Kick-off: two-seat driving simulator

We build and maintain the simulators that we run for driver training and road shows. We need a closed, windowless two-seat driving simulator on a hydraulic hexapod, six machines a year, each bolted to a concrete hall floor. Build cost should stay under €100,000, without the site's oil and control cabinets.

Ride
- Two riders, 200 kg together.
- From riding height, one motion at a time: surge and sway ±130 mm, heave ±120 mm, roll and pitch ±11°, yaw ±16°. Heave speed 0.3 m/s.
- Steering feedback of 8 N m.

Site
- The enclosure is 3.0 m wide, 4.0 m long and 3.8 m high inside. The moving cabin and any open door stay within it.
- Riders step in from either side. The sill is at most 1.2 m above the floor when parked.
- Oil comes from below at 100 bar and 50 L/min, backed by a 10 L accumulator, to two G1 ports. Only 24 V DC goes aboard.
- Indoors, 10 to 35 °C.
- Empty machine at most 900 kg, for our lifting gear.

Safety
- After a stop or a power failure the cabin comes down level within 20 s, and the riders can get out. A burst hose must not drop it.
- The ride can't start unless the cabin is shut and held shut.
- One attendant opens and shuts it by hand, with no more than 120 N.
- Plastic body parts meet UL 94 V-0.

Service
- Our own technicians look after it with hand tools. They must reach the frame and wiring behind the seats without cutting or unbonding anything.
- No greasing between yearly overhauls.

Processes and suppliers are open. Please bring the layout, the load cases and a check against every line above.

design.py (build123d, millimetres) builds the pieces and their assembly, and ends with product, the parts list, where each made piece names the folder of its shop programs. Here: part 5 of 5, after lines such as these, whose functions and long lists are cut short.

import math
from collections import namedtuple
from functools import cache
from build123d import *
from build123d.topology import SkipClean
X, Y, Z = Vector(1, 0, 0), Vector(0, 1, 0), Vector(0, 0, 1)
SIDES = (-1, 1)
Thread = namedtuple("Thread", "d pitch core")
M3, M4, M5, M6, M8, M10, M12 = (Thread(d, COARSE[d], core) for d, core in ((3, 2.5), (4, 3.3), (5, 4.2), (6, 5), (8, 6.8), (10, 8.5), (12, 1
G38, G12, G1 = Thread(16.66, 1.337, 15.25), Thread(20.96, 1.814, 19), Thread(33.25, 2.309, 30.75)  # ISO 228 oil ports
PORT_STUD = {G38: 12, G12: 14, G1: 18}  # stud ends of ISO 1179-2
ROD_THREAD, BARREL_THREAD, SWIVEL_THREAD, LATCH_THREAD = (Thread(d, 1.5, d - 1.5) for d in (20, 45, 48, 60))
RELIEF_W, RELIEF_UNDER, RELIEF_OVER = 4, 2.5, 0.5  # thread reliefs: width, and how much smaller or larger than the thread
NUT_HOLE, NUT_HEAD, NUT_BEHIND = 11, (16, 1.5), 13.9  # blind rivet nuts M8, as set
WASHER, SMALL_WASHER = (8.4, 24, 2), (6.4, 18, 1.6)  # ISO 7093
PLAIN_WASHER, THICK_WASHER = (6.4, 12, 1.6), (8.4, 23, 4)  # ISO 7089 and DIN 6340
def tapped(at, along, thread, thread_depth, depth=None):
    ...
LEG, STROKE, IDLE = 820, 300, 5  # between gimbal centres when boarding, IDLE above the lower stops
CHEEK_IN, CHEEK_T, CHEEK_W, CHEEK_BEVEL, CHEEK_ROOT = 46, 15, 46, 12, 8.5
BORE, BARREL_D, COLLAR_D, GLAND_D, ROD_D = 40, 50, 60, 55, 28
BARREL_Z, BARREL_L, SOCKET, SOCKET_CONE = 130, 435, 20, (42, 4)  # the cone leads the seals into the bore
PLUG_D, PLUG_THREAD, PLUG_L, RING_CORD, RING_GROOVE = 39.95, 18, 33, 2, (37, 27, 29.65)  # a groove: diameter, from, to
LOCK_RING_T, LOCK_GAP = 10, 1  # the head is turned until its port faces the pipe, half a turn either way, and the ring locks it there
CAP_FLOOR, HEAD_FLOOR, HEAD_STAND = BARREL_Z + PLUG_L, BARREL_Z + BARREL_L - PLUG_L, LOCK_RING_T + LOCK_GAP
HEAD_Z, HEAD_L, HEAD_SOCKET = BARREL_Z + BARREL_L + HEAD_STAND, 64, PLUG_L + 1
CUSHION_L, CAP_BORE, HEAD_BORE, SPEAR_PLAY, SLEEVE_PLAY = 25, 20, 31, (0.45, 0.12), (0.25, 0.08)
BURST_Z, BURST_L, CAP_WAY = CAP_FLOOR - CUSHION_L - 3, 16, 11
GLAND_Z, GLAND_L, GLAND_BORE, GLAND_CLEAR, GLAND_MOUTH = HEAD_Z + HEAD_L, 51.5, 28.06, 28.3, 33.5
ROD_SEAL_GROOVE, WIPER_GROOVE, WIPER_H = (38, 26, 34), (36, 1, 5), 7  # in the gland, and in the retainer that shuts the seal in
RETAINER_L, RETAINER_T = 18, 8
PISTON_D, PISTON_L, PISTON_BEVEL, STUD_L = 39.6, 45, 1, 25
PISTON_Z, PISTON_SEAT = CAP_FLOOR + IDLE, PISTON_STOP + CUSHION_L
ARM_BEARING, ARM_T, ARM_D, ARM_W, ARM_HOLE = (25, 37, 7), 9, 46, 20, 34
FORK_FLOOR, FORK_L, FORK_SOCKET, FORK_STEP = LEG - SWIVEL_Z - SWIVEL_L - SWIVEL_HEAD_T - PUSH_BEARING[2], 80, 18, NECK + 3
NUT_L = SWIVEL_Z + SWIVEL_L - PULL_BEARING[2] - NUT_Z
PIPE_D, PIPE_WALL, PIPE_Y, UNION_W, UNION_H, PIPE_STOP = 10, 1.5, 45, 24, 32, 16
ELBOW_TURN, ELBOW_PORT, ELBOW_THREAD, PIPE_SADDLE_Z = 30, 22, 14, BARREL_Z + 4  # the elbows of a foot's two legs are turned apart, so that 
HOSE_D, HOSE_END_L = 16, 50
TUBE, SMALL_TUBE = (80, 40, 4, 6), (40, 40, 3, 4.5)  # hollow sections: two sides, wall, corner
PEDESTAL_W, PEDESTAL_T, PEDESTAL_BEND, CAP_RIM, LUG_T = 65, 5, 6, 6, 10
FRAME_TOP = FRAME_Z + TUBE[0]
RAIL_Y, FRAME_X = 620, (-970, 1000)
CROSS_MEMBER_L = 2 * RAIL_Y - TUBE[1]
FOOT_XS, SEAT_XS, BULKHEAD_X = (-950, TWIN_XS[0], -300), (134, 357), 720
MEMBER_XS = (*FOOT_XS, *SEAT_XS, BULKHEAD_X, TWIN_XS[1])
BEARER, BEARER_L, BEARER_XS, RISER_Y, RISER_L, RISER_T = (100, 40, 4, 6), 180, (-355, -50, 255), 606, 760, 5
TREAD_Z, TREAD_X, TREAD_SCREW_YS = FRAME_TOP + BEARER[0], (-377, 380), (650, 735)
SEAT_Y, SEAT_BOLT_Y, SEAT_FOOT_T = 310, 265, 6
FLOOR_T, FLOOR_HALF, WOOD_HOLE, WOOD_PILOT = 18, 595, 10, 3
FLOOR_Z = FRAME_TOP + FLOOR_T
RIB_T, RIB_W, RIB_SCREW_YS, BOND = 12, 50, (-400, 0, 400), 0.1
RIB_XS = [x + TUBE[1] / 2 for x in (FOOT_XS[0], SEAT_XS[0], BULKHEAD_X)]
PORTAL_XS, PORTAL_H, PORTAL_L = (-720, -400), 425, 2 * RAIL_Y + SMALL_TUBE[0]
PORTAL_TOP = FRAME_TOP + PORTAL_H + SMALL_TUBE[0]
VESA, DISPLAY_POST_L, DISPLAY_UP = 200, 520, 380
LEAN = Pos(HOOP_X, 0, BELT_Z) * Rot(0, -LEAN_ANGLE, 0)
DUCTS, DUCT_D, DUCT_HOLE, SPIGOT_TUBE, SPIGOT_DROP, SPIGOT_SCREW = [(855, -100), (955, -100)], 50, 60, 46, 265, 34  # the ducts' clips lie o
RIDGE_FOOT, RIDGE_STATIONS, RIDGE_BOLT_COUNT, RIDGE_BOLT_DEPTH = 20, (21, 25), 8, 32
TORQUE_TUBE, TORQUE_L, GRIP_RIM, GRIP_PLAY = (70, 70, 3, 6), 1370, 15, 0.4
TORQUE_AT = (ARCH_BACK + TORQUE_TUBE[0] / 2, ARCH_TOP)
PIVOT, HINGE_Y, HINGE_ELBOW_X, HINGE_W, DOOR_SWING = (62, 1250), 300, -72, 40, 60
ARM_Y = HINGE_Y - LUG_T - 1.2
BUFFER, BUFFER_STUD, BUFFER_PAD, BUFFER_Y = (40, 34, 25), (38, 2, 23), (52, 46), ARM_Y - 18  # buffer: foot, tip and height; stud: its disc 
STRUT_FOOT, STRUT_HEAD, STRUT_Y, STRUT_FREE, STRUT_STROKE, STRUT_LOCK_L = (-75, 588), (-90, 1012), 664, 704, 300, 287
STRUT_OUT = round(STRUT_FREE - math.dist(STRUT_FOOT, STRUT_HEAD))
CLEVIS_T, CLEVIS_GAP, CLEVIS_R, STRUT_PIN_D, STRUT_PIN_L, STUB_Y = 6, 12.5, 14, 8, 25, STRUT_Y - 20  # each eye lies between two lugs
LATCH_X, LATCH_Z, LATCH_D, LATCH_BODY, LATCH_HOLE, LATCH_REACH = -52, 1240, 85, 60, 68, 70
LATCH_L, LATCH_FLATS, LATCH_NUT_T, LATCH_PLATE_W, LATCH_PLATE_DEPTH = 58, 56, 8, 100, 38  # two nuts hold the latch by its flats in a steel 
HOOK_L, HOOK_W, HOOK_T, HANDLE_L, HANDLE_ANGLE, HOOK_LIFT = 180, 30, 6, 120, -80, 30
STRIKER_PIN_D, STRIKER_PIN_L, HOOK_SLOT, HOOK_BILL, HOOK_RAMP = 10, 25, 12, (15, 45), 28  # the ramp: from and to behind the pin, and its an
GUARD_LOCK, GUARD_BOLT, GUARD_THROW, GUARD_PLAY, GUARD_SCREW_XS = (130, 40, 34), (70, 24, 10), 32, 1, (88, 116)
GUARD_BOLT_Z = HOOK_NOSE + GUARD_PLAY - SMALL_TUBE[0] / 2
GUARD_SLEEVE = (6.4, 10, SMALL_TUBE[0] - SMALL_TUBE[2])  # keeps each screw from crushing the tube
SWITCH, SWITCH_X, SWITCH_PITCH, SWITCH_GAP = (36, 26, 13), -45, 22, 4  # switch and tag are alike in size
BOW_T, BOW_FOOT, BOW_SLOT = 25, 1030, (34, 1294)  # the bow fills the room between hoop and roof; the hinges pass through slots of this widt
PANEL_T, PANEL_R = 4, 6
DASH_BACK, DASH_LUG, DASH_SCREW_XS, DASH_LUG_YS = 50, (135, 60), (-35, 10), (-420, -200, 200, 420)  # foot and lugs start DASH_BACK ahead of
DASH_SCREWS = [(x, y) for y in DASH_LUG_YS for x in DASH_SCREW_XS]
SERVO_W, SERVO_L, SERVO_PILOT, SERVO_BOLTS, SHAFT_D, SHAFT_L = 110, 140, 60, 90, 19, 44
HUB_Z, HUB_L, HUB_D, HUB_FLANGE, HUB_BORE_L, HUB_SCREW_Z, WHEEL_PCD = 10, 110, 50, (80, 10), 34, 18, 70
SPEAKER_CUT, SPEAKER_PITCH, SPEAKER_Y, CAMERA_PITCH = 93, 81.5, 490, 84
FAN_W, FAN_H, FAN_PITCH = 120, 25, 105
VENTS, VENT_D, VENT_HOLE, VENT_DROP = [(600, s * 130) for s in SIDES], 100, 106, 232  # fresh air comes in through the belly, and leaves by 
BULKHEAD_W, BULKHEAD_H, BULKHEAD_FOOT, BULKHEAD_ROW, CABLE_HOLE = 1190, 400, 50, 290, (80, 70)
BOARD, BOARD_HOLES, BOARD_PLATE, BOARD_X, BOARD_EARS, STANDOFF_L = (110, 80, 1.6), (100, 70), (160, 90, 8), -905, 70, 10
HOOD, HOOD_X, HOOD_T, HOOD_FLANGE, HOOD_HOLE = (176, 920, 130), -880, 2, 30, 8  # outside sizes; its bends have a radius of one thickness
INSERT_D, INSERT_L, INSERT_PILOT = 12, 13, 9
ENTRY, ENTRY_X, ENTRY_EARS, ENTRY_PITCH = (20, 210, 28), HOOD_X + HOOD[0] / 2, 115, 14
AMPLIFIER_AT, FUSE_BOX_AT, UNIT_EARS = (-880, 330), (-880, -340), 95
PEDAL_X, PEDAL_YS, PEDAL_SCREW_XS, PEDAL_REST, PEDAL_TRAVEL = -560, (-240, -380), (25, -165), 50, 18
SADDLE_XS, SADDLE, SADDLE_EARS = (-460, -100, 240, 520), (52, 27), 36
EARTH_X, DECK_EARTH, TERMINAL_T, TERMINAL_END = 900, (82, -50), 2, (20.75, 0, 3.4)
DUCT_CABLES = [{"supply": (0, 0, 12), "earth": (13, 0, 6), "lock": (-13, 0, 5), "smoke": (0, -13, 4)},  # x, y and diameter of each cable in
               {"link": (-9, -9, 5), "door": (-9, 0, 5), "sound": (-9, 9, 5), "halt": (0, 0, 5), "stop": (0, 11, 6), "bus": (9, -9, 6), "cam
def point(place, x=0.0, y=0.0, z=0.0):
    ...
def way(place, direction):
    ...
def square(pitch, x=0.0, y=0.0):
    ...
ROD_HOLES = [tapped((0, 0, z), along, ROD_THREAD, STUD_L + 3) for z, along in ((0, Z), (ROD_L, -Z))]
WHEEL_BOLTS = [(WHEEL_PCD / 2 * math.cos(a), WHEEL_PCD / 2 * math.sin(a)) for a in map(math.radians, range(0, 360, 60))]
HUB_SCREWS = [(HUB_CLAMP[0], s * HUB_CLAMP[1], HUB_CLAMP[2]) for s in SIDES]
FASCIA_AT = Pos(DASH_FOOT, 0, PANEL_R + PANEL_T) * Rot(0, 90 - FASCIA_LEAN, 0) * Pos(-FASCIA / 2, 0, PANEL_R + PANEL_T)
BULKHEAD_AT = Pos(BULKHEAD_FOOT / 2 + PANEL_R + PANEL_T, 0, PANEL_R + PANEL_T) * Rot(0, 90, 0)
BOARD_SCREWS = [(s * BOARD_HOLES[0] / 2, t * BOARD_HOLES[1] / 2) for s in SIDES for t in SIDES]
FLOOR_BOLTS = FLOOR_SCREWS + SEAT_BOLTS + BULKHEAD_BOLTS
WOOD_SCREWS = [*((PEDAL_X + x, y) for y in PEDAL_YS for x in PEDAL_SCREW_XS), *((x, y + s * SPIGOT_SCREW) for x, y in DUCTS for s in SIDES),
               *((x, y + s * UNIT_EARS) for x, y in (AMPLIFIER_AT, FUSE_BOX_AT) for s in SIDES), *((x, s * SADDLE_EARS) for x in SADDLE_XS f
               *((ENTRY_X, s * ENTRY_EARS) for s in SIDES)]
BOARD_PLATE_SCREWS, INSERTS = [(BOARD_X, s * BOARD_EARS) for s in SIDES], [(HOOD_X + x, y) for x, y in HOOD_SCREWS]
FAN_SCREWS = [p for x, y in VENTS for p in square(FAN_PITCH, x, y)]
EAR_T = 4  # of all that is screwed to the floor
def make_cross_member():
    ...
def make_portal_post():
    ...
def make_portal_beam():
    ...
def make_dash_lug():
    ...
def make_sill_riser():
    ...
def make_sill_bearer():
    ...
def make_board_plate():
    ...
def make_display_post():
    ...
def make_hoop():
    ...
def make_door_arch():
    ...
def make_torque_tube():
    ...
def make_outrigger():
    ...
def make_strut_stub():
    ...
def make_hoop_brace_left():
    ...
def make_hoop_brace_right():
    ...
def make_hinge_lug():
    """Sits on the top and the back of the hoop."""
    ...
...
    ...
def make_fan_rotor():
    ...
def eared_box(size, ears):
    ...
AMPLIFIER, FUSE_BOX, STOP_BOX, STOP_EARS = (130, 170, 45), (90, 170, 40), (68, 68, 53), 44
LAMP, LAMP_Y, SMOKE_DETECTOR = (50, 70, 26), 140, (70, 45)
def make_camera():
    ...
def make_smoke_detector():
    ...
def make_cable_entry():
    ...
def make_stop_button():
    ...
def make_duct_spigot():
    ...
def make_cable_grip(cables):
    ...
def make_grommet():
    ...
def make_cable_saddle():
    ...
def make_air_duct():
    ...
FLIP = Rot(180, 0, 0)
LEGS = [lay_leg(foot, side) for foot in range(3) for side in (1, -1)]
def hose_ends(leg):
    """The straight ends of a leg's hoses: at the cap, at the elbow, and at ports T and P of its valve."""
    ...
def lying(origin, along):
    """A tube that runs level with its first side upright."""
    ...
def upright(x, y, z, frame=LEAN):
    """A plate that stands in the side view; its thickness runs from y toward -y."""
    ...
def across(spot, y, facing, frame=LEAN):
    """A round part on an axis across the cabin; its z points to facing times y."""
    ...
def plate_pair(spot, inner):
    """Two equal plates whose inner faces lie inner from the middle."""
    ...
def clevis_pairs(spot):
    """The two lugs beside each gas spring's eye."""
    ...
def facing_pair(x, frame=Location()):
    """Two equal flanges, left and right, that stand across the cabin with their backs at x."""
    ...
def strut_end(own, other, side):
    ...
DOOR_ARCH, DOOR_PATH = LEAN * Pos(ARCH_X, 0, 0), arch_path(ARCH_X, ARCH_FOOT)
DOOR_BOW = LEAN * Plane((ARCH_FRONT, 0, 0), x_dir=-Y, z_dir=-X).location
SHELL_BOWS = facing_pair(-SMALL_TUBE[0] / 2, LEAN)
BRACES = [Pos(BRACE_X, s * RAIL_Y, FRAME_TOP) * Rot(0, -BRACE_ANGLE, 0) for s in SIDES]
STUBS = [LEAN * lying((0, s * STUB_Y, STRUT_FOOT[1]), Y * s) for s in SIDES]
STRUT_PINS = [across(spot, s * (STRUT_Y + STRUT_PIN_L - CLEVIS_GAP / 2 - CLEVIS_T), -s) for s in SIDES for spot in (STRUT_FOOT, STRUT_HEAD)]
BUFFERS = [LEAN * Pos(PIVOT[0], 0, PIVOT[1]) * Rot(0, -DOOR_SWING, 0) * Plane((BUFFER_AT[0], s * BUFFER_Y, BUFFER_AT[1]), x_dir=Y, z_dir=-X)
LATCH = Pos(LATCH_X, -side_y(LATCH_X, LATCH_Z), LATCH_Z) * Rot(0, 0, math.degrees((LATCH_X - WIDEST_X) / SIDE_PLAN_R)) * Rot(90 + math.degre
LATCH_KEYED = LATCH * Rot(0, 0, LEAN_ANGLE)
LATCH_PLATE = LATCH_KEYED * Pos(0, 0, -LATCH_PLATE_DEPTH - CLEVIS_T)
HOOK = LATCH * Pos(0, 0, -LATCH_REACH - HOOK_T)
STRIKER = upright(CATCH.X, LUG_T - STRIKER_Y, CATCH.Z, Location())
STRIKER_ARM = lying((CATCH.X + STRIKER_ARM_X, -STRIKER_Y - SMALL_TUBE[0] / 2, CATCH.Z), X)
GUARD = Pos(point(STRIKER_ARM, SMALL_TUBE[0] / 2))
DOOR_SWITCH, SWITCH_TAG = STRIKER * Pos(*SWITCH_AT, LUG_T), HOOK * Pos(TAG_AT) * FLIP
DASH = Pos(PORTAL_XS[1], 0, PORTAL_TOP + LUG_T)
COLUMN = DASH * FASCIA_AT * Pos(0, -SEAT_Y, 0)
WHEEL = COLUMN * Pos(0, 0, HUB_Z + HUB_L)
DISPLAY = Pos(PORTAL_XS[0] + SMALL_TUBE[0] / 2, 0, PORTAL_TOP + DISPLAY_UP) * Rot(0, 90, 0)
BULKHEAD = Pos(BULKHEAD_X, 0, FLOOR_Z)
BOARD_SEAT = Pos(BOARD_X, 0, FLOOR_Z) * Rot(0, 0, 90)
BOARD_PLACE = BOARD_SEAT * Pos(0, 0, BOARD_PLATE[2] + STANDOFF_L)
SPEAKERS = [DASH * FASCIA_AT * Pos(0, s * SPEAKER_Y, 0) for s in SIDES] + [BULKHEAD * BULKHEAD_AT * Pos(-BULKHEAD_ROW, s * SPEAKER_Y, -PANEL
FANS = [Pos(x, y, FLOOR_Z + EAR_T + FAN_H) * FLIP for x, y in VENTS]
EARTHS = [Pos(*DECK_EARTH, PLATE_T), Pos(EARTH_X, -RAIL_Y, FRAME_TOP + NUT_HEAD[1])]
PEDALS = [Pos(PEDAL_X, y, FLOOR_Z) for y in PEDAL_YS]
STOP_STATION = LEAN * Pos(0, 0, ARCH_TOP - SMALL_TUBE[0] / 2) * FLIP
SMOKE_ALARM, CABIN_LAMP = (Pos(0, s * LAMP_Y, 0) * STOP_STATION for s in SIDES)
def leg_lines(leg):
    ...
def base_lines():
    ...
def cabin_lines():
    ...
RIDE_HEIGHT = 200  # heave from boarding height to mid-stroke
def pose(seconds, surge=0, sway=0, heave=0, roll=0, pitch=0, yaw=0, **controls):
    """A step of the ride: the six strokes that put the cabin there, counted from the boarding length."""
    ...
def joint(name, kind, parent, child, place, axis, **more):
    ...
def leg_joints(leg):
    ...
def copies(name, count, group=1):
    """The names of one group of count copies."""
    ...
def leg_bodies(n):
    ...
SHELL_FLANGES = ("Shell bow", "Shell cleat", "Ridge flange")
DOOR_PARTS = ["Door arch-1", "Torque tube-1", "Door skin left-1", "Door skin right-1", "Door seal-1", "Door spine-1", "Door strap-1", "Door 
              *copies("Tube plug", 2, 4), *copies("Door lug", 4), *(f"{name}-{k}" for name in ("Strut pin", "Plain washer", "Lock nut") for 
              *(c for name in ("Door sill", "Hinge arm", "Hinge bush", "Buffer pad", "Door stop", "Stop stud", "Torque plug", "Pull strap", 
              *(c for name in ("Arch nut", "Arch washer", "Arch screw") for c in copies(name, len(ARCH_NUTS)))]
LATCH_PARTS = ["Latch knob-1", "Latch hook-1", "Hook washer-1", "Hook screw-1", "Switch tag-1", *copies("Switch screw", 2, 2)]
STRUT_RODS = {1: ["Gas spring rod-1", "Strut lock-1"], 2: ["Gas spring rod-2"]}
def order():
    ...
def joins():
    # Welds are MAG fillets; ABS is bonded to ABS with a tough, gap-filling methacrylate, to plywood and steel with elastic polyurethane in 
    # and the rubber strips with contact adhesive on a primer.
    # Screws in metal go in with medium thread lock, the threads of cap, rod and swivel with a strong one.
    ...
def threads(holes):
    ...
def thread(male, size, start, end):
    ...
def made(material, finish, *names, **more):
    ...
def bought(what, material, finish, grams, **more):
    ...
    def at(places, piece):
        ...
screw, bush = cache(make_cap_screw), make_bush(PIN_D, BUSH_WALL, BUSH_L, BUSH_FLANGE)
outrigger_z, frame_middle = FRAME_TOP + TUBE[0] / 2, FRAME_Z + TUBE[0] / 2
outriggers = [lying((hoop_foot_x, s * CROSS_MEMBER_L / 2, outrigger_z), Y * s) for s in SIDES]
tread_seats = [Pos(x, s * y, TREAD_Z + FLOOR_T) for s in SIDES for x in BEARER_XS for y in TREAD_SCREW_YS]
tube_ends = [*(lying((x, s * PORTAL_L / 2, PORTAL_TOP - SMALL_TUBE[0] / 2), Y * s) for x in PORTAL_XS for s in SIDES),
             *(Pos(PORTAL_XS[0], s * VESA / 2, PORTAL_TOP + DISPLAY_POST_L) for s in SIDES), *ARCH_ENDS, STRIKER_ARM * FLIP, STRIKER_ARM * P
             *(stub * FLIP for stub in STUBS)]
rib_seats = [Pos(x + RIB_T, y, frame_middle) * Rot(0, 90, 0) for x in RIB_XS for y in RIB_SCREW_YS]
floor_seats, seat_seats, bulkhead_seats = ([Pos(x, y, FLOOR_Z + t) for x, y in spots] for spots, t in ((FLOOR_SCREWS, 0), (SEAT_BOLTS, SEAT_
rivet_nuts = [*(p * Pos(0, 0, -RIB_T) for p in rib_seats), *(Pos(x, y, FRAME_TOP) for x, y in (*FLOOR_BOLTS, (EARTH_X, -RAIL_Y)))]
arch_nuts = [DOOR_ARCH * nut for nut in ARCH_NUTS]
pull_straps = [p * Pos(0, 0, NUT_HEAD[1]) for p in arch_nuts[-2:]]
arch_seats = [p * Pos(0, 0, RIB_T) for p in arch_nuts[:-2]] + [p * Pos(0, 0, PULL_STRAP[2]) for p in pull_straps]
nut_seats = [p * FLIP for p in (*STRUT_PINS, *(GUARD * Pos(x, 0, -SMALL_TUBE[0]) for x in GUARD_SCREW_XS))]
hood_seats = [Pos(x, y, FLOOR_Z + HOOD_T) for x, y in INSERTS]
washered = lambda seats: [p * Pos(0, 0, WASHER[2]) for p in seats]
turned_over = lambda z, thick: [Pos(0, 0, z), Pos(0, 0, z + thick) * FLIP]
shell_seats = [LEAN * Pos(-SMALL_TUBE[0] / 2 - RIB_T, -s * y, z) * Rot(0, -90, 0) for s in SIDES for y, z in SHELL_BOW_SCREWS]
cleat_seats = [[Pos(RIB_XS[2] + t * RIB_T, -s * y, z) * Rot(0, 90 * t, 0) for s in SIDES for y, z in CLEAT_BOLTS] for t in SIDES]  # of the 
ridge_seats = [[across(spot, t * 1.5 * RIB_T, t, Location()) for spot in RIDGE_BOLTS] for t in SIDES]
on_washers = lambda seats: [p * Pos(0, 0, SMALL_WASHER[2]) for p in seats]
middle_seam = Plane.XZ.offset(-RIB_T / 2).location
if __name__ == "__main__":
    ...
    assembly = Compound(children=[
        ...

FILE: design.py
        *at([lying((x, -CROSS_MEMBER_L / 2, frame_middle), Y) for x in MEMBER_XS], make_cross_member()),  # Cross member
        *at(outriggers, make_outrigger()),  # Outrigger
        *at([upright(PORTAL_XS[1] + SMALL_TUBE[0] / 2, y, FRAME_TOP, Location()) for y in (-RISER_Y, RISER_Y + RISER_T)], make_sill_riser()),  # Sill riser
        *at([lying((x, s * (RISER_Y + RISER_T), FRAME_TOP + BEARER[0] / 2), Y * s) for s in SIDES for x in BEARER_XS], make_sill_bearer()),  # Sill bearer
        LEAN * make_hoop(),  # Hoop-1
        BRACES[0] * make_hoop_brace_left(),  # Hoop brace left-1
        BRACES[1] * make_hoop_brace_right(),  # Hoop brace right-1
        *at(STUBS, make_strut_stub()),  # Strut stub
        *at(clevis_pairs(STRUT_FOOT), make_strut_lug()),  # Strut lug
        *at(plate_pair(PIVOT, HINGE_Y), make_hinge_lug()),  # Hinge lug
        STRIKER_ARM * make_striker_arm(),  # Striker arm-1
        STRIKER * make_striker(),  # Striker-1
        *at([Pos(x, s * RAIL_Y, FRAME_TOP) for x in PORTAL_XS for s in SIDES], make_portal_post()),  # Portal post
        *at([lying((x, -PORTAL_L / 2, PORTAL_TOP - SMALL_TUBE[0] / 2), Y) for x in PORTAL_XS], make_portal_beam()),  # Portal beam
        *at([Pos(PORTAL_XS[0], s * VESA / 2, PORTAL_TOP) for s in SIDES], make_display_post()),  # Display post
        BOARD_SEAT * make_board_plate(),  # Board plate-1
        *at([DASH * Pos(0, y, -LUG_T) for y in DASH_LUG_YS], make_dash_lug()),  # Dash lug
        *at(tube_ends, make_tube_plug(SMALL_TUBE)),  # Tube plug
        *at([lying((x, s * RAIL_Y, frame_middle), X * t) for s in SIDES for x, t in zip(FRAME_X, SIDES)] + [p * FLIP for p in outriggers], make_tube_plug(TUBE)),  # Rail plug
        *at(rivet_nuts, make_rivet_nut(TUBE[2])),  # Rivet nut
        Location() * make_front_tub_left(),  # Front tub left-1
        Location() * make_front_tub_right(),  # Front tub right-1
        Location() * make_rear_tub_left(),  # Rear tub left-1
        Location() * make_rear_tub_right(),  # Rear tub right-1
        Plane.YZ.offset(RIB_XS[0]).location * make_chin_rib(),  # Chin rib-1
        Plane.YZ.offset(RIB_XS[1]).location * make_middle_rib(),  # Middle rib-1
        Plane.YZ.offset(RIB_XS[2]).location * make_rear_rib(),  # Rear rib-1
        Location() * make_chin_strap(),  # Chin strap-1
        Location() * make_belly_strap(),  # Belly strap-1
        Location() * make_cross_strap_left(),  # Cross strap left-1
        Location() * make_cross_strap_right(),  # Cross strap right-1
        Location() * make_side_strap_left(),  # Side strap left-1
        Location() * make_side_strap_right(),  # Side strap right-1
        middle_seam * make_chin_keel(),  # Chin keel-1
        middle_seam * make_belly_keel(),  # Belly keel-1
        middle_seam * make_tail_keel(),  # Tail keel-1
        *at(turned_over(FRAME_TOP, RIB_T), make_wing_floor()),  # Wing floor
        *at(turned_over(TREAD_Z, FLOOR_T), make_sill_board()),  # Sill board
        *at(tread_seats, make_ring(*SMALL_WASHER)),  # Sill washer
        *at([p * Pos(0, 0, SMALL_WASHER[2]) for p in tread_seats], make_button_screw(6, 25)),  # Sill screw
        Pos(0, 0, TREAD_Z + FLOOR_T) * make_sill_cushion(),  # Sill cushion-1
        *at(rib_seats + floor_seats + seat_seats + bulkhead_seats, make_ring(*WASHER)),  # Washer
        *at(washered(rib_seats), make_button_screw(8, 30)),  # Rib screw
        Location() * make_belt_seal(),  # Belt seal-1
        LEAN * Plane.YZ.offset(-BOW_T / 2).location * make_roof_bow(),  # Roof bow-1
        Location() * make_rear_shell_left(),  # Rear shell left-1
        Location() * make_rear_shell_right(),  # Rear shell right-1
        middle_seam * make_tail_spine(),  # Tail spine-1
        *at(SHELL_BOWS, make_shell_bow()),  # Shell bow
        *at(shell_seats, make_ring(*SMALL_WASHER)),  # Shell washer
        *at(on_washers(shell_seats), make_button_screw(6, 20)),  # Shell screw
        *at(facing_pair(RIB_XS[2]), make_shell_cleat()),  # Shell cleat
        *at(sum(cleat_seats, []), make_ring(*SMALL_WASHER)),  # Cleat washer
        *at(on_washers(cleat_seats[0]), screw(6, 40)),  # Cleat bolt
        *at(on_washers(cleat_seats[1]), make_lock_nut(6, 10, 5.2, 7)),  # Cleat nut
        *at([middle_seam * Pos(0, 0, -s * RIB_T) for s in SIDES], make_ridge_flange()),  # Ridge flange
        *at(sum(ridge_seats, []), make_ring(*SMALL_WASHER)),  # Ridge washer
        *at(on_washers(ridge_seats[0]), screw(6, 50)),  # Ridge bolt
        *at(on_washers(ridge_seats[1]), make_lock_nut(6, 10, 5.2, 7)),  # Ridge nut
        Location() * make_door_skin_left(),  # Door skin left-1
        Location() * make_door_skin_right(),  # Door skin right-1
        Location() * make_door_seal(),  # Door seal-1
        middle_seam * make_door_spine(),  # Door spine-1
        *at(turned_over(SILL_Z, RIB_T), make_door_sill()),  # Door sill
        DOOR_ARCH * make_door_arch(),  # Door arch-1
        Location() * make_door_strap(),  # Door strap-1
        DOOR_BOW * make_door_bow(),  # Door bow-1
        *at(arch_nuts, make_rivet_nut(SMALL_TUBE[2])),  # Arch nut
        *at(arch_seats, make_ring(*THICK_WASHER)),  # Arch washer
        *at([p * Pos(0, 0, THICK_WASHER[2]) for p in arch_seats], make_button_screw(8, 30)),  # Arch screw
        *at(pull_straps, make_pull_strap()),  # Pull strap
        across(TORQUE_AT, -TORQUE_L / 2, 1) * make_torque_tube(),  # Torque tube-1
        *at([across(TORQUE_AT, s * TORQUE_L / 2, s) for s in SIDES], make_tube_plug(TORQUE_TUBE)),  # Torque plug
        *at(plate_pair(PIVOT, ARM_Y), make_hinge_arm()),  # Hinge arm
        *at([across(PIVOT, s * (ARM_Y + LUG_T), s) for s in SIDES], make_bush(12, 1, 8, 20)),  # Hinge bush
        *at([across(PIVOT, s * HINGE_Y, -s) for s in SIDES], make_shoulder_screw(12, 10, 16, 18, 9, 6)),  # Hinge pin
        *at([p * Pos(0, 0, -LUG_T) for p in BUFFERS], make_buffer_pad()),  # Buffer pad
        *at(BUFFERS, make_door_stop()),  # Door stop
        *at(BUFFERS, make_stop_stud()),  # Stop stud
        *at(clevis_pairs(STRUT_HEAD), make_door_lug()),  # Door lug
        *at([strut_end(STRUT_HEAD, STRUT_FOOT, s) for s in SIDES], make_gas_spring_tube()),  # Gas spring tube
        *at([strut_end(STRUT_FOOT, STRUT_HEAD, s) for s in SIDES], make_gas_spring_rod()),  # Gas spring rod
        strut_end(STRUT_FOOT, STRUT_HEAD, -1) * make_strut_lock(),  # Strut lock-1
        *at(STRUT_PINS, make_shoulder_screw(STRUT_PIN_D, 6, 11, 13, 5.5, 4, STRUT_PIN_L)),  # Strut pin
        *at(nut_seats, make_ring(*PLAIN_WASHER)),  # Plain washer
        *at([p * Pos(0, 0, PLAIN_WASHER[2]) for p in nut_seats], make_lock_nut(6, 10, 5.2, 7)),  # Lock nut
        *at([GUARD * Pos(x, 0) * FLIP for x in GUARD_SCREW_XS], make_ring(*GUARD_SLEEVE)),  # Guard sleeve
        GUARD * make_guard_lock(),  # Guard lock-1
        GUARD * Pos(-GUARD_THROW, 0, GUARD_BOLT_Z) * make_guard_bolt(),  # Guard bolt-1
        *at([GUARD * Pos(x, 0, GUARD_LOCK[2]) for x in GUARD_SCREW_XS], screw(6, 90)),  # Guard screw
        LATCH_PLATE * make_latch_plate(),  # Latch plate-1
        LATCH_KEYED * make_latch_housing(),  # Latch housing-1
        LATCH * make_latch_knob(),  # Latch knob-1
        *at([LATCH_PLATE * FLIP, LATCH_PLATE * Pos(0, 0, CLEVIS_T)], make_latch_nut()),  # Latch nut
        HOOK * make_latch_hook(),  # Latch hook-1
        HOOK * FLIP * make_ring(*SMALL_WASHER),  # Hook washer-1
        HOOK * FLIP * Pos(0, 0, SMALL_WASHER[2]) * screw(6, 16),  # Hook screw-1
        STRIKER * Pos(0, 0, LUG_T) * make_shoulder_screw(STRIKER_PIN_D, 8, 13, 16, 7, 5, STRIKER_PIN_L),  # Striker pin-1
        DOOR_SWITCH * make_door_switch(),  # Door switch-1
        SWITCH_TAG * make_door_switch(),  # Switch tag-1
        *at([p * Pos(s * SWITCH_PITCH / 2, 0, SWITCH[2]) for p in (DOOR_SWITCH, SWITCH_TAG) for s in SIDES], screw(4, 20)),  # Switch screw
        Pos(0, 0, FRAME_TOP) * make_floor(),  # Floor-1
        *at(washered(floor_seats), make_button_screw(8, 35)),  # Floor screw
        *at([Pos(0, s * SEAT_Y, FLOOR_Z) for s in SIDES], make_seat()),  # Seat
        *at(washered(seat_seats), screw(8, 40)),  # Seat bolt
        DASH * make_dashboard(),  # Dashboard-1
        *at([DASH * Pos(x, y, PANEL_T) for x, y in DASH_SCREWS], make_ring(*SMALL_WASHER)),  # Dash washer
        *at([DASH * Pos(x, y, PANEL_T + SMALL_WASHER[2]) for x, y in DASH_SCREWS], screw(6, 14)),  # Dash screw
        COLUMN * Pos(0, 0, -PANEL_T) * make_steering_motor(),  # Steering motor-1
        COLUMN * make_steering_shaft(),  # Steering shaft-1
        *at([COLUMN * Pos(x, y) for x, y in square(SERVO_BOLTS)], screw(6, 16)),  # Motor screw
        COLUMN * Pos(0, 0, HUB_Z) * make_wheel_hub(),  # Wheel hub-1
        COLUMN * Pos(SHAFT_D / 2 - 1.5 + 12, 0, HUB_Z + HUB_SCREW_Z) * Rot(0, 90, 0) * make_set_screw(),  # Set screw-1
        *at([COLUMN * Pos(x, y, HUB_Z + z) * Rot(0, 90, 0) for x, y, z in HUB_SCREWS], screw(6, 25)),  # Hub screw
        WHEEL * make_steering_wheel(),  # Steering wheel-1
        *at([WHEEL * Pos(x, y, 4) for x, y in WHEEL_BOLTS], screw(5, 14)),  # Wheel screw
        DISPLAY * make_display(),  # Display-1
        *at([DISPLAY * Pos(x, y, -SMALL_TUBE[2]) * FLIP for x, y in square(VESA)], screw(6, 16)),  # Display screw
        *at(PEDALS, make_pedal_base()),  # Pedal base
        *at([p * Pos(0, 0, PEDAL_AXIS_H) for p in PEDALS], make_pedal()),  # Pedal
        BULKHEAD * make_bulkhead(),  # Bulkhead-1
        *at(washered(bulkhead_seats), screw(8, 40)),  # Bulkhead bolt
        BULKHEAD * BULKHEAD_AT * Pos(-CABLE_HOLE[1], 0) * make_grommet(),  # Grommet-1
        *at(SPEAKERS, make_speaker()),  # Speaker
        *at([p * Pos(x, y, EAR_T) for p in SPEAKERS for x, y in square(SPEAKER_PITCH)], screw(4, 8)),  # Speaker screw
        *at([Pos(x, y, FLOOR_Z) for x, y in VENTS], make_air_duct()),  # Air duct
        *at(FANS, make_fan_frame()),  # Fan frame
        *at(FANS, make_fan_rotor()),  # Fan rotor
        *at([Pos(x, y, FLOOR_Z + EAR_T + FAN_H) for x, y in FAN_SCREWS], make_wood_screw(45)),  # Fan screw
        *at([BOARD_PLACE * Pos(x, y, -STANDOFF_L) for x, y in BOARD_SCREWS], make_standoff()),  # Standoff
        BOARD_PLACE * make_input_board(),  # Input board-1
        *at([BOARD_PLACE * Pos(x, y, BOARD[2]) for x, y in BOARD_SCREWS], screw(3, 6)),  # Board screw
        DASH * FASCIA_AT * make_camera(),  # Camera-1
        STOP_STATION * eared_box(STOP_BOX, STOP_EARS),  # Stop station-1
        STOP_STATION * Pos(0, 0, STOP_BOX[2]) * make_stop_button(),  # Stop button-1
        CABIN_LAMP * eared_box(LAMP, STOP_EARS),  # Cabin lamp-1
        SMOKE_ALARM * make_smoke_detector(),  # Smoke detector-1
        *at([p * Pos(0, s * y, EAR_T) for p, y in ((DASH * FASCIA_AT, CAMERA_PITCH / 2), *((p, STOP_EARS) for p in (STOP_STATION, CABIN_LAMP, SMOKE_ALARM))) for s in SIDES], screw(4, 8)),  # Unit screw
        Pos(*AMPLIFIER_AT, FLOOR_Z) * eared_box(AMPLIFIER, UNIT_EARS),  # Amplifier-1
        Pos(*FUSE_BOX_AT, FLOOR_Z) * eared_box(FUSE_BOX, UNIT_EARS),  # Fuse box-1
        *at([Pos(x, y, FLOOR_Z) for x, y in DUCTS], make_duct_spigot()),  # Duct spigot
        *at([Pos(x, y, FLOOR_Z + t) for spots, t in ((WOOD_SCREWS, EAR_T), (BOARD_PLATE_SCREWS, BOARD_PLATE[2])) for x, y in spots], make_wood_screw(19)),  # Wood screw
        Pos(ENTRY_X, 0, FLOOR_Z) * make_cable_entry(),  # Cable entry-1
        Pos(HOOD_X, 0, FLOOR_Z) * make_equipment_hood(),  # Equipment hood-1
        *at([Pos(x, y, FLOOR_Z) for x, y in INSERTS], make_wood_insert()),  # Wood insert
        *at(hood_seats, make_ring(*SMALL_WASHER)),  # Hood washer
        *at([p * Pos(0, 0, SMALL_WASHER[2]) for p in hood_seats], make_button_screw(6, 16)),  # Hood screw
        Pos(*DUCTS[0], FLOOR_Z + EAR_T) * make_cable_grip(DUCT_CABLES[0]),  # Supply grip-1
        Pos(*DUCTS[1], FLOOR_Z + EAR_T) * make_cable_grip(DUCT_CABLES[1]),  # Signal grip-1
        *at([Pos(x, 0, FLOOR_Z) for x in SADDLE_XS], make_cable_saddle()),  # Cable saddle
        *at(EARTHS, make_earth_terminal()),  # Earth terminal
        *at([p * Pos(0, 0, TERMINAL_T) for p in EARTHS], screw(8, 20)),  # Earth screw
    ])

    STEEL, ALLOY, BLACK, SILVER, WHITE, YELLOW = "structural steel S355", "aluminium 6061-T6", "black paint", "nickel", "#e9e7e4 paint", "#e6be0a paint"
    SENSOR = "rod-type linear potentiometer with ball coupling, absolute, two tracks, 350 mm stroke, 0.05%, 24 V, 2 x 0 to 10 V out, M12 plug"
    GAS_SPRING = "end-damped gas spring with eyes and release valve 12/28, stroke 300, length 704, set to 1250 N out and 1630 N in, one of the pair with a safety locking tube"
    RUBBER_BUFFER = "rubber buffer 40 x 25 with stud M8 x 23, 55 Shore A, 250 N/mm"
    GUARD_UNIT = "solenoid guard-locking bolt, power to lock and spring release, 32 mm throw, 20 N, holds 2 kN, two monitoring contacts, 24 V 12 W"
    LATCH_UNIT = "round turn latch 85 mm, stainless, with return spring, end stops and two flats on its thread"
    MOTOR = "direct-drive servo motor 110 mm with driver, safe torque off and absolute encoder, 24 V 200 W, 8 N m"
    PEDAL = "floor pedal with return spring, end stops and Hall sensor, 5 V"
    STOP = "mushroom emergency stop switch in a box with fixing ears, 2 NC"
    FAN = "axial fan 120 x 120 x 25 with brushless motor and guard, 24 V 4 W, 135 m3/h"
    product = {
        "name": "Hexapod motion simulator platform with two-seat cabin",
        "yearly": 6,
        "pieces": {
            **made(STEEL, BLACK, "Valve deck", "Foot pad", "Base beam", "Top pad", "Pedestal", "Pedestal back", "Pedestal cap", "Side rail", "Cross member", "Outrigger", "Hoop", "Strut stub",
                   "Strut lug", "Hinge lug", "Striker arm", "Striker", "Portal post", "Portal beam", "Display post", "Board plate", "Dash lug", "Sill riser", "Sill bearer",
                   "Hoop brace left", "Hoop brace right", "Door arch", "Torque tube", "Hinge arm", "Buffer pad", "Door lug", "Latch plate"),
            **made("steel C45", "blackened steel", "Joint block", "Foot yoke"),
            **made("alloy steel 42CrMo4", "blackened steel", "Cross block"),
            **made("case-hardening steel 16MnCr5", "blackened steel", "Trunnion pin", "Fork pin"),
            **made("steel C45", SILVER, "Lower cap", threads=[thread(True, BARREL_THREAD, BARREL_Z + RELIEF_W, BARREL_Z + PLUG_THREAD)]),
            **made(STEEL, SILVER, "Barrel", threads=[thread(False, BARREL_THREAD, z, z + s * (SOCKET - RELIEF_W)) for z, s in ((0, 1), (BARREL_L, -1))]),
            **made("steel C45", SILVER, "Cylinder head", threads=[thread(True, BARREL_THREAD, -RELIEF_W, -HEAD_STAND - PLUG_THREAD), thread(False, BARREL_THREAD, HEAD_L, HEAD_L - SOCKET + RELIEF_W)]),
            **made("steel C45", SILVER, "Lock ring", threads=[thread(False, BARREL_THREAD, 0, LOCK_RING_T)]),
            **made("phosphor bronze", "bronze", "Gland", threads=[thread(True, BARREL_THREAD, -PLUG_THREAD, -RELIEF_W), thread(False, BARREL_THREAD, GLAND_L, ROD_SEAL_GROOVE[2] + RELIEF_W)]),
            **made("phosphor bronze", "bronze", "Seal retainer", threads=[thread(True, BARREL_THREAD, -RETAINER_L, -RELIEF_W)]),
            **made("steel C45", "steel", "Piston", threads=[thread(True, ROD_THREAD, PISTON_SEAT + RELIEF_W, PISTON_SEAT + STUD_L)]),
            **made("hardened shaft steel", "chrome", "Piston rod", threads=threads(ROD_HOLES)),
            **made("alloy steel 42CrMo4", "blackened steel", "Swivel stud", threads=[thread(True, ROD_THREAD, -RELIEF_W, -STUD_L)]),
            **made("phosphor bronze", "bronze", "Swivel nut", threads=[thread(True, SWIVEL_THREAD, RELIEF_W, NUT_L)]),
            **made("steel C45", "blackened steel", "Upper fork", threads=[thread(False, SWIVEL_THREAD, FORK_L, FORK_L - FORK_SOCKET + RELIEF_W)]),
            **made("stainless steel 304", "stainless steel", "Oil pipe", "Sensor clamp", "Latch hook"),
            **made(STEEL, "zinc steel", "Valve block", "Manifold"),
            **made("ABS V0", YELLOW, "Front tub left", "Front tub right", "Rear tub left", "Rear tub right"),
            **made("ABS V0", WHITE, "Door skin left", "Door skin right", "Rear shell left", "Rear shell right"),
            **made("plywood", "dark grey paint", "Floor", "Chin rib", "Middle rib", "Rear rib", "Chin keel", "Wing floor", "Sill board", "Roof bow"),
            **made("ABS V0", "dark grey plastic", "Door bow", "Door spine", "Door sill", "Tail spine", "Tail keel", "Belly keel", *SHELL_FLANGES),  # they move with the skins in the heat
            **made("aluminium 5052-H32", "dark grey paint", "Dashboard", "Bulkhead", "Equipment hood"),
            **made(ALLOY, "aluminium", "Wheel hub", "Sensor arm"),
            **made("FR4", "green plastic", "Input board"),
            **{name: {"bought": size} for size, names in {
                "ISO4762 M12x80": ["Block bolt"], "ISO4762 M12x35": ["Yoke bolt"], "ISO7380 M6x20": ["Shell screw"], "ISO4762 M6x40": ["Cleat bolt"], "ISO4762 M6x50": ["Ridge bolt"],
                "ISO4762 M8x80": ["Oil block bolt"], "ISO4762 M8x40": ["Seat bolt", "Bulkhead bolt"], "ISO4762 M8x30": ["Trunnion screw"],
                "ISO4762 M8x20": ["Earth screw"], "ISO4762 M6x90": ["Guard screw"], "ISO4762 M6x14": ["Dash screw"], "ISO7380 M8x35": ["Floor screw"], "TAPPING 4.2x45": ["Fan screw"],
                "ISO4762 M6x16": ["Display screw", "Motor screw", "Hook screw"], "ISO4762 M6x25": ["Hub screw"], "ISO4762 M5x90": ["Valve screw"], "ISO4762 M5x14": ["Wheel screw"],
                "ISO4762 M4x30": ["Box screw"], "ISO4762 M4x20": ["Switch screw"], "ISO7380 M6x25": ["Sill screw"], "ISO4762 M4x16": ["Clamp screw"], "ISO4762 M4x8": ["Speaker screw", "Unit screw"],
                "ISO4762 M5x10": ["Keeper screw"], "ISO4762 M3x6": ["Board screw"], "ISO7380 M8x30": ["Rib screw", "Arch screw"], "ISO4026 M8x12": ["Set screw"], "TAPPING 4.2x19": ["Wood screw"],
                "ISO2338 10x30": ["Dowel"], "ISO7040 M5": ["Sensor nut"], "ISO7040 M6": ["Lock nut", "Cleat nut", "Ridge nut"], "ISO7089 M6": ["Plain washer"], "ISO7380 M6x16": ["Hood screw"],
                "ORING 37x2": ["O-ring"], "BEARING 6805": ["Arm bearing"]}.items() for name in names},
            "Floor anchor": bought("bonded floor anchor M16 x 190 with washer and nut", "steel", "zinc steel", 110),

            **{name: bought("flanged composite bush 25 x 28 x 16.5, flange 35", "steel strip with sintered bronze and PTFE lining", "tin", 19) for name in ("Cheek bush", "Cross bush")},
            "Hinge bush": bought("flanged composite bush 12 x 14 x 9, flange 20", "steel strip with sintered bronze and PTFE lining", "tin", 4),
            "Thrust bearing": bought("needle thrust cage AXK 2035 between two washers AS 2035, 20 x 35 x 4, greased", "bearing steel 100Cr6", "steel", 16),
            "Pull bearing": bought("needle thrust cage AXK 2542 between two washers AS 2542, 25 x 42 x 4, greased", "bearing steel 100Cr6", "steel", 25),
            "Swivel shim": bought("shim ring DIN 988, 48 x 60 x 0.5", "steel", "steel", 4),
            "Circlip": bought("shaft circlip DIN 471 25 x 1.2, groove 23.9 x 1.3", "spring steel", "blackened steel", 2, flexible=True),
            "Rod seal": bought("hydraulic rod seal 28 x 38 x 7, polyurethane u-cup, 400 bar", "polyurethane 93 shore a", "blue plastic", 4),
            "Wiper": bought("rod wiper 28 x 36 x 4/7", "rubber NBR", "black rubber", 2),
            "Piston seal": bought("double-acting piston seal 40 x 30 x 8, polyurethane, 400 bar", "TPU", "blue plastic", 4),
            "Guide band": bought("split guide band 40 x 36 x 7.8, PTFE with bronze", "PTFE", "brown plastic", 5, flexible=True),
            "Hose end": bought("crimped hose end DN10 with swivel nut and G3/8 soft-seal stud, 330 bar", "steel", "brass", 95, threads=[thread(True, G38, 0, -PORT_STUD[G38])]),
            "Pipe elbow": bought("cutting-ring elbow for 10 mm pipe with a female G3/8 port, 315 bar", "steel", "zinc steel", 85, threads=threads([tapped((0, ELBOW_PORT, 0), -Y, G38, ELBOW_THREAD)])),
            "Pipe banjo": bought("banjo union 10S with cutting ring and soft seal, ISO 8434-1, 400 bar", "steel", "zinc steel", 105),
            **{name: bought("hollow bolt G3/8 for a banjo union, with captive O-ring, hexagon 22", "steel", finish, 75, threads=[thread(True, G38, 2 - UNION_H, -UNION_H - PORT_STUD[G38])])
               for name, finish in (("Banjo bolt", "zinc steel"), ("Port bolt", "brass"))},
            "Pipe saddle": bought("saddle clip for a 10 mm pipe on a 50 mm cylinder, with stainless band", "PA6", "black plastic", 14),
            "Burst valve": bought("hose burst valve, screw-in cartridge G3/8, shuts at 35 L/min, with a 1 mm settling orifice, 350 bar", "steel", "steel", 15, threads=[thread(True, G38, 0, BURST_L)]),
            "Main elbow": bought("adjustable cutting-ring elbow 28L with swivel nut on a G1 soft-seal stud, 160 bar", "steel", "zinc steel", 640, threads=[thread(True, G1, 0, -PORT_STUD[G1])]),
            "Gallery plug": bought("screw plug G1/2 with captive soft seal, hexagon socket 10", "steel", "zinc steel", 42, threads=[thread(True, G12, 0, -PORT_STUD[G12])]),
            "Hose banjo": bought("crimped banjo hose end DN10 for a G3/8 hollow bolt, with soft seal, 330 bar", "steel", "brass", 100),
            "Servo valve": bought("servo valve ISO 4401-03, 25 L/min, with amplifier, spool sensor and face seals, 24 V 36 W, +-10 V", "steel", BLACK, 2300),
            "Abort valve": bought("isolating solenoid sandwich valve ISO 4401-03 with face seals and spool switch, 24 V 29 W: at rest it shuts the servo valve off from A and B, "
                                  "and joins P to B and A to T through a 1.2 mm orifice", "steel", BLACK, 1600),
            "Accumulator": bought("diaphragm accumulator 1 L, 210 bar, G1/2", "steel", BLACK, 3600, threads=[thread(True, G12, 0, -PORT_STUD[G12])]),
            "Stroke sensor": bought(SENSOR, "aluminium", "aluminium", 950),
            "Sensor rod": bought(SENSOR, "stainless steel", "stainless steel", 145, threads=[thread(True, M5, 0, ARM_T + 8)]),
            "Junction box": bought("M12 junction box, six ports with keyed plugs, IP67, 24 V 12 A", "PBT-GF30", "black plastic", 350),
            "Belt seal": bought("EPDM strip 12 x 6, by the metre", "rubber EPDM", "black rubber", 700),  # the strips keep light out and cushion the door; hoop, ribs and straps carry the skins
            "Sill cushion": bought("soft hollow EPDM profile 20 x 14, by the metre", "rubber EPDM", "black rubber", 560),
            **{name: bought("extruded flame-retardant ABS strip 60 x 3, by the metre", "ABS V0", "dark grey plastic", grams) for name, grams in {
                "Chin strap": 170, "Belly strap": 470, "Door strap": 470, "Cross strap left": 95, "Cross strap right": 95, "Side strap left": 50, "Side strap right": 50}.items()},
            "Pull strap": bought("pull strap with hand loop and eyelet, 30 x 450", "polyester webbing", "#e6be0a plastic", 30),
            "Door stop": bought(RUBBER_BUFFER, "rubber NR", "black rubber", 29),
            "Stop stud": bought(RUBBER_BUFFER, "steel", "zinc steel", 25, threads=[thread(True, M8, 0, -BUFFER_STUD[2])]),
            "Guard lock": bought(GUARD_UNIT, "aluminium", "red paint", 560),
            "Guard bolt": bought(GUARD_UNIT, "stainless steel", "stainless steel", 130),
            "Door seal": bought("EPDM strip 8 x 6, by the metre", "rubber EPDM", "black rubber", 210),
            "Hinge pin": bought("shoulder screw 12 x 12, M10, ISO 7379, 12.9", "alloy steel", "blackened steel", 36, threads=[thread(True, M10, 0, -16)]),
            "Strut pin": bought("shoulder screw 8 x 25, M6, ISO 7379, 12.9", "alloy steel", "blackened steel", 17, threads=[thread(True, M6, 0, -11)]),
            "Striker pin": bought("shoulder screw 10 x 25, M8, ISO 7379, 12.9", "alloy steel", "blackened steel", 30, threads=[thread(True, M8, 0, -13)]),
            "Gas spring tube": bought(GAS_SPRING, "mild steel S235", BLACK, 400),
            "Gas spring rod": bought(GAS_SPRING, "steel C45", "chrome", 330),
            "Strut lock": bought(GAS_SPRING, "mild steel S235", "zinc steel", 340),
            "Latch housing": bought(LATCH_UNIT, "stainless steel", "stainless steel", 720, threads=[thread(True, LATCH_THREAD, 0, -LATCH_L)]),
            "Latch knob": bought(LATCH_UNIT, "stainless steel", "stainless steel", 480, threads=[thread(False, M6, -LATCH_REACH - HOOK_T, 20 - LATCH_REACH - HOOK_T)]),
            "Latch nut": bought("panel nut M60 x 1.5", "stainless steel", "stainless steel", 90, threads=[thread(False, LATCH_THREAD, 0, LATCH_NUT_T)]),
            **{name: bought("large washer ISO 7093 M6, 18 x 1.6", "stainless steel", "stainless steel", 3) for name in ("Hook washer", "Dash washer", "Sill washer", "Hood washer", "Shell washer", "Cleat washer", "Ridge washer")},
            "Washer": bought("large washer ISO 7093 M8, 24 x 2", "mild steel", "zinc steel", 6),
            "Arch washer": bought("thick washer DIN 6340 M8, 23 x 4, hardened", "steel C45", "blackened steel", 11),
            "Guard sleeve": bought("spacer sleeve 10 x 6.4, 37 long", "mild steel", "zinc steel", 13),
            **{name: bought(f"blind rivet nut M8, flat head, sheet {grip}, steel", "zinc steel", "zinc steel", 7, set=True, threads=[thread(False, M8, M8.d - NUT_BEHIND, -NUT_BEHIND)])
               for name, grip in (("Rivet nut", "3-5.5"), ("Arch nut", "1-3.5"))},
            "Wood insert": bought("screw-in insert for wood M6 x 13, flush", "zinc", "zinc steel", 5,
                                  threads=[thread(True, Thread(INSERT_D, -2.5, INSERT_PILOT), 0, -INSERT_L), thread(False, M6, -4, -INSERT_L)]),
            "Earth terminal": bought("bare ring terminal 10 mm2, M8", "copper, tinned", "tin", 3.4),
            "Door switch": bought("coded RFID safety switch 36 x 26 x 13, two channels, on within 8 mm and off beyond 15 mm, 24 V 1 W", "PBT-GF30", "yellow plastic", 22),
            "Switch tag": bought("coded RFID tag 36 x 26 x 13, passive", "PBT-GF30", "yellow plastic", 16),
            "Seat": bought("bucket seat with four-point belt and floor frame", "glass-fibre shell on a steel frame", "dark grey plastic", 16000),
            "Display": bought("43 inch display, VESA 200, 24 V 90 W", "PC-ABS", "black plastic", 11000, threads=threads([tapped((x, y, 0), Z, M6, 14) for x, y in square(VESA)])),
            "Steering motor": bought(MOTOR, "aluminium", BLACK, 5600, threads=threads([tapped((x, y, 0), -Z, M6, 16) for x, y in square(SERVO_BOLTS)])),
            "Steering shaft": bought(MOTOR, "steel C45", "steel", 240),
            "Steering wheel": bought("steering wheel 320 mm, six holes on 70 mm", "aluminium", "black plastic", 1200),
            "Pedal base": bought(PEDAL, "aluminium", BLACK, 450),
            "Pedal": bought(PEDAL, "aluminium", "aluminium", 400),
            "Speaker": bought("4 inch car loudspeaker with cast square frame, 4 ohm, 15 W", "steel", BLACK, 270),
            "Fan frame": bought(FAN, "PBT-GF30", "black plastic", 110),
            "Fan rotor": bought(FAN, "PBT-GF30", "dark grey plastic", 70),
            "Standoff": bought("hexagon standoff M3 x 10, male and female", "brass", "nickel", 2, threads=[thread(True, M3, 0, -6), thread(False, M3, STANDOFF_L, STANDOFF_L - 7)]),
            "Camera": bought("cabin camera with intercom, 100 Mbit/s, 24 V 4 W through the spare pairs of its Ethernet lead", "ABS", "black plastic", 110),
            "Stop station": bought(STOP, "ABS", "yellow plastic", 125),
            "Stop button": bought(STOP, "PA6", "red plastic", 28),
            "Cabin lamp": bought("LED emergency lamp with its own NiMH battery and charger, lights for an hour when its feed fails, 24 V 2 W", "PC", "white plastic", 110),
            "Smoke detector": bought("optical smoke detector with relay contact and fixing ears, 24 V 0.5 W", "PC", "white plastic", 90),
            "Cable entry": bought("split cable entry frame with EPDM strain-relief inserts, 14 cables", "PA6", "black plastic", 110),
            "Amplifier": bought("four-channel audio amplifier, 24 V 70 W", "aluminium", BLACK, 900),
            "Fuse box": bought("blade fuse box, six ways with return bar, 24 V 30 A", "PBT-GF30", "black plastic", 350),
            "Tube plug": bought("ribbed plug for square tube 40 x 40 x 3", "HDPE", "black plastic", 8),
            "Torque plug": bought("ribbed plug for square tube 70 x 70 x 3", "HDPE", "black plastic", 22),
            "Rail plug": bought("ribbed plug for tube 80 x 40 x 4", "HDPE", "black plastic", 15),
            "Duct spigot": bought("flanged duct spigot DN46 with hose clip", "PA6", "grey plastic", 110),
            "Supply grip": bought("split cable grip insert for a 42 mm bore, four cables", "rubber EPDM", "black rubber", 30),
            "Signal grip": bought("split cable grip insert for a 42 mm bore, eight cables", "rubber EPDM", "black rubber", 30),
            "Grommet": bought("rubber grommet for an 80 mm hole, 80 x 70, 4 mm panel", "rubber", "black rubber", 24, flexible=True),
            "Cable saddle": bought("cable saddle 52 x 27", "PA6", "black plastic", 8),
            "Air duct": bought("air pipe DN100 with a flange for a 120 mm fan, cut to length", "PVC", "black plastic", 240),
        },
        "bodies": {
            "base": [],
            **{name: parts for leg in LEGS for name, parts in leg_bodies(leg.n).items()},
            "cabin": [*(c for name, count in {
                "Side rail": 2, "Cross member": len(MEMBER_XS), "Dash lug": 4, "Top pad": 3, "Pedestal": 3, "Pedestal back": 3, "Joint block": 3, "Block bolt": 12, "Pedestal cap": 3, "Outrigger": 2,
                "Sill riser": 2, "Sill bearer": 6, "Sill board": 2, "Sill washer": 12, "Sill screw": 12, "Sill cushion": 1, "Wing floor": 2, "Chin keel": 1, "Belly keel": 1, "Tail keel": 1,
                "Hoop": 1, "Hoop brace left": 1, "Hoop brace right": 1, "Strut stub": 2, "Strut lug": 4, "Hinge lug": 2, "Striker arm": 1, "Striker": 1, "Roof bow": 1, "Board plate": 1, "Cabin lamp": 1,
                "Portal post": 4, "Portal beam": 2, "Display post": 2, "Tube plug": 6, "Rail plug": 6, "Front tub left": 1, "Front tub right": 1, "Rear tub left": 1, "Rear tub right": 1, "Chin rib": 1, "Middle rib": 1,
                "Rear rib": 1, "Rib screw": 9, "Belt seal": 1, "Rear shell left": 1, "Rear shell right": 1, "Tail spine": 1, "Hinge pin": 2,
                "Striker pin": 1, "Door switch": 1, "Switch screw": 2, "Floor": 1, "Floor screw": 6, "Seat": 2, "Seat bolt": 8, "Dashboard": 1, "Dash screw": 8,
                "Steering motor": 1, "Motor screw": 4, "Display": 1, "Display screw": 4, "Pedal base": 2, "Bulkhead": 1, "Speaker": 4, "Speaker screw": 16, "Fan frame": 2, "Fan screw": 8,
                "Standoff": 4, "Input board": 1, "Board screw": 4, "Camera": 1, "Stop station": 1, "Stop button": 1, "Unit screw": 8, "Amplifier": 1, "Fuse box": 1, "Duct spigot": 2,
                "Rivet nut": len(rivet_nuts), "Washer": len(rib_seats + FLOOR_BOLTS), "Dash washer": 8, "Bulkhead bolt": 4, "Grommet": 1, "Air duct": 2, "Supply grip": 1, "Signal grip": 1,
                "Cable saddle": len(SADDLE_XS), "Wood screw": len(WOOD_SCREWS + BOARD_PLATE_SCREWS), "Cable entry": 1, "Equipment hood": 1, "Wood insert": 4, "Hood washer": 4, "Hood screw": 4,
                "Chin strap": 1, "Belly strap": 1, "Cross strap left": 1, "Cross strap right": 1, "Side strap left": 1, "Side strap right": 1, **dict.fromkeys(SHELL_FLANGES, 2),
                "Shell washer": len(shell_seats), "Shell screw": len(shell_seats), "Cleat washer": 8, "Cleat bolt": 4, "Cleat nut": 4,
                "Ridge washer": 2 * RIDGE_BOLT_COUNT, "Ridge bolt": RIDGE_BOLT_COUNT, "Ridge nut": RIDGE_BOLT_COUNT,
                "Guard lock": 1, "Guard sleeve": 2, "Guard screw": 2, "Smoke detector": 1}.items() for c in copies(name, count)),
                *copies("Dowel", 6, 3), *copies("Cheek bush", 12, 2), *copies("Tube plug", 4, 3),
                "Strut pin-1", "Strut pin-3", *(f"{name}-{k}" for name in ("Plain washer", "Lock nut") for k in (1, 3, 5, 6)), "Earth terminal-2", "Earth screw-2"],
            "door": DOOR_PARTS,
            "guard bolt": ["Guard bolt-1"],
            "latch": LATCH_PARTS,
            "wheel": ["Steering shaft-1", "Wheel hub-1", "Set screw-1", *copies("Hub screw", 2), "Steering wheel-1", *copies("Wheel screw", 6)],
            **{f"{name.lower()} {k}": [f"{name}-{k}"] for name in ("Gas spring tube", "Pedal", "Fan rotor") for k in (1, 2)},
            **{f"gas spring rod {k}": parts for k, parts in STRUT_RODS.items()},
        },
        "joins": joins(),
        "joints": [
            *(j for leg in LEGS for j in leg_joints(leg)),
            joint("upper trunnion 1", "hinge", "upper cross 1", "cabin", LEGS[0].cross, X, range=[-28, 42]),
            joint("door", "hinge", "cabin", "door", LEAN * Pos(PIVOT[0], 0, PIVOT[1]), Y, range=[0, DOOR_SWING], after={"lock": GUARD_THROW, "latch": HOOK_LIFT},
                  holds_by=["Gas spring tube-1", "Gas spring rod-1"]),
            joint("latch", "hinge", "door", "latch", LATCH, Z, range=[0, HOOK_LIFT], after={"lock": GUARD_THROW}, holds_by=["Latch housing-1", "Latch knob-1"]),
            joint("lock", "slide", "cabin", "guard bolt", GUARD * Pos(0, 0, GUARD_BOLT_Z + GUARD_BOLT[2] / 2), X, range=[0, GUARD_THROW]),
            *(j for k, s in enumerate(SIDES, 1) for j in (
                joint(f"strut foot {k}", "hinge", "cabin", f"gas spring rod {k}", strut_end(STRUT_FOOT, STRUT_HEAD, s), Z),
                joint(f"strut {k}", "slide", f"gas spring rod {k}", f"gas spring tube {k}", strut_end(STRUT_FOOT, STRUT_HEAD, s), X, range=[STRUT_OUT - STRUT_STROKE, STRUT_OUT]))),
            joint("steering", "hinge", "cabin", "wheel", COLUMN, Z, range=[-450, 450]),
            *(joint(name, "hinge", "cabin", f"pedal {k}", PEDALS[k - 1] * Pos(0, 0, PEDAL_AXIS_H), -Y, range=[0, PEDAL_TRAVEL], holds_by=[f"Pedal base-{k}", f"Pedal-{k}"])
              for k, name in enumerate(("throttle", "brake"), 1)),
            *(joint(f"fan {k}", "hinge", "cabin", f"fan rotor {k}", fan, Z) for k, fan in enumerate(FANS, 1)),
        ],
        "loops": [*({"between": [f"upper cross {leg.n}", "cabin"], "at": point(leg.cross, s * (CHEEK_IN + CHEEK_T / 2)), "axis": way(leg.cross, X)} for leg in LEGS[1:] for s in SIDES),
                  *({"between": [f"gas spring tube {k}", "door"], "at": strut_end(STRUT_HEAD, STRUT_FOOT, s).position, "axis": Y} for k, s in enumerate(SIDES, 1))],
        "stops": [*(stop for n in range(1, 7) for stop in ({"joint": f"leg {n}", "at": -IDLE, "between": [f"Piston-{n}", f"Lower cap-{n}"]},
                                                           {"joint": f"leg {n}", "at": STROKE - IDLE, "between": [f"Piston-{n}", f"Cylinder head-{n}"]})),
                  {"joint": "door", "at": 0, "between": ["Door skin left-1", "Belt seal-1"]}, {"joint": "door", "at": DOOR_SWING, "between": ["Door stop-1", "Hoop-1"]},
                  {"joint": "latch", "at": 0, "between": ["Latch hook-1", "Striker pin-1"]}],
        # At 100 bar a leg pushes with 12.6 kN and pulls with 6.4 kN, for any length of time; 300 mm/s takes 23 L/min. Rated is the pull and peak the push
        "drives": [*({"joint": f"leg {n}", "by": [f"Barrel-{n}", f"Piston rod-{n}"], "rated": 6400, "peak": 12500, "speed": 300, "brake": False} for n in range(1, 7)),
                   {"joint": "steering", "by": ["Steering motor-1", "Steering shaft-1"], "rated": 8, "peak": 12, "speed": 1000, "brake": False},
                   {"joint": "lock", "by": ["Guard lock-1", "Guard bolt-1"], "rated": 10, "peak": 20, "speed": 200, "brake": False},
                   *({"joint": f"fan {k}", "by": [f"Fan frame-{k}", f"Fan rotor-{k}"], "rated": 0.008, "peak": 0.012, "speed": 13000, "brake": False} for k in (1, 2))],
        "tools": [{"on": "Floor-1", "at": [SEAT_XS[0], 0, FLOOR_Z], "payload_kg": 200}],
        "carries": [{"on": [seat], "newtons": 1000} for seat in copies("Seat", 2)],
        # Oil: 100 bar and 50 L/min from the power unit under the floor, into the manifold's two G1 ports; DN10 hoses to each valve, and from it to both sides of its piston.
        #   The power unit has the filter, the relief and dump valves, and the 10 L accumulator that gives the 125 L/min of a fast heave; the one on the manifold only damps.
        #   If the hose of a cap bursts, the valve inside that cap shuts, and the leg sinks through its orifice.
        # No mains comes aboard: both rails have their breakers in the cabinet. The gimbals' bushes insulate, so base and cabin frame each have an earth wire of 10 mm2 and a screw for it.
        # Base rail: 24 V 20 A from the cabinet, by three trunk cables of 5.5 A each (8 A fuses) to the junction boxes. From these, for each leg, one M12 lead each to
        #   the servo valve (1.5 A, +-10 V command and enable, its own amplifier), the abort valve (1.2 A, switched by the cabinet's safety relay; its spool switch reports back)
        #   and the stroke sensor (two tracks, 0 to 10 V).
        # Cabin rail: 24 V 25 A from the cabinet, 2 x 6 mm2 through the front duct to the fuse box, which feeds the steering servo (15 A fuse; its own driver and encoder),
        #   the display (5 A), the amplifier with four speakers (5 A), the input board (2 A) and the emergency lamp (1 A).
        # Safety rail: 24 V 2 A from the cabinet, buffered for a minute, on leads of their own to the guard lock (0.5 A) and the smoke detector (front duct), and to the door switch.
        # Input board: 5 V 0.1 A from its regulator for both pedals; it switches the two fans (0.16 A each) and reports by RS-485. No safety circuit touches it.
        # The rear duct carries video, sound, the camera's Ethernet, the servo's bus and its two-channel safe-torque-off lead, RS-485, and the leads of stop button and door switch.
        #   Two pairs of the camera's lead carry its data at 100 Mbit/s, and the two spare ones its 24 V (0.17 A), from a 0.5 A fuse in the cabinet.
        # Stop loop: two channels, joined in the cabinet, through the overhead button, the door switch (which sees the tag of the closed hook), the guard lock's contacts, the gate of
        #   the site's enclosure, and the controller's watchdog, which opens when a sensor's two tracks differ or a leg strays from its command. The safety relay then drops the pump,
        #   the steering's safe-torque-off inputs, the servo valves' enable and the abort valves. These shut each servo valve off from its leg, wherever its spool stands, and drive
        #   all six legs in, with 1.2 L from the large accumulator, so that the cabin comes down level from any pose; the dump valve opens 20 s later.
        # The guard lock is shot before the legs may rise, and lets go when all six are home, 20 s after a stop at the latest; without power it is open.
        # After a stop the cabin rail stays on, for display and fans. Smoke stops the ride too, and cuts that rail, which lights the emergency lamp.
        "cables": [*(line for leg in LEGS for line in leg_lines(leg)), *base_lines(), *cabin_lines()],
        "order": order(),
        "show": [pose(1), pose(0.8, surge=130, pitch=8, throttle=PEDAL_TRAVEL), pose(0.9, surge=-120, pitch=-7, throttle=0, brake=PEDAL_TRAVEL),
                 pose(0.9, sway=60, roll=11, brake=0, steering=120), pose(1, sway=-60, roll=-11, steering=-120), pose(0.8, yaw=18, steering=0), pose(0.8, heave=140),
                 pose(1.3, heave=-RIDE_HEIGHT), pose(0.2, heave=-RIDE_HEIGHT, lock=GUARD_THROW), pose(0.3, heave=-RIDE_HEIGHT, latch=HOOK_LIFT), pose(1.2, heave=-RIDE_HEIGHT, door=DOOR_SWING)],
        "stands": False,
        "mounted": [*copies("Foot pad", 3), *copies("Floor anchor", 12)],
        "spec": {"grams": 720000, "volts": 24, "mates": [["Manifold-1", "G1"]], "loads": [{"in": barrel, "bar": 100} for barrel in copies("Barrel", 6)],
                 "flows": [{"of": "oil", "bar": 100, "in": point(end, 0, 0, HOSE_END_L - 3), "out": point(LEGS[0].at, 0, y, z), "bore": 6}  # to both sides of the piston; all legs are alike
                           for end, (y, z) in zip(hose_ends(LEGS[0]), ((0, BURST_Z + IDLE), ((BORE + ROD_D) / 4, HEAD_FLOOR - CUSHION_L)))]},
    }
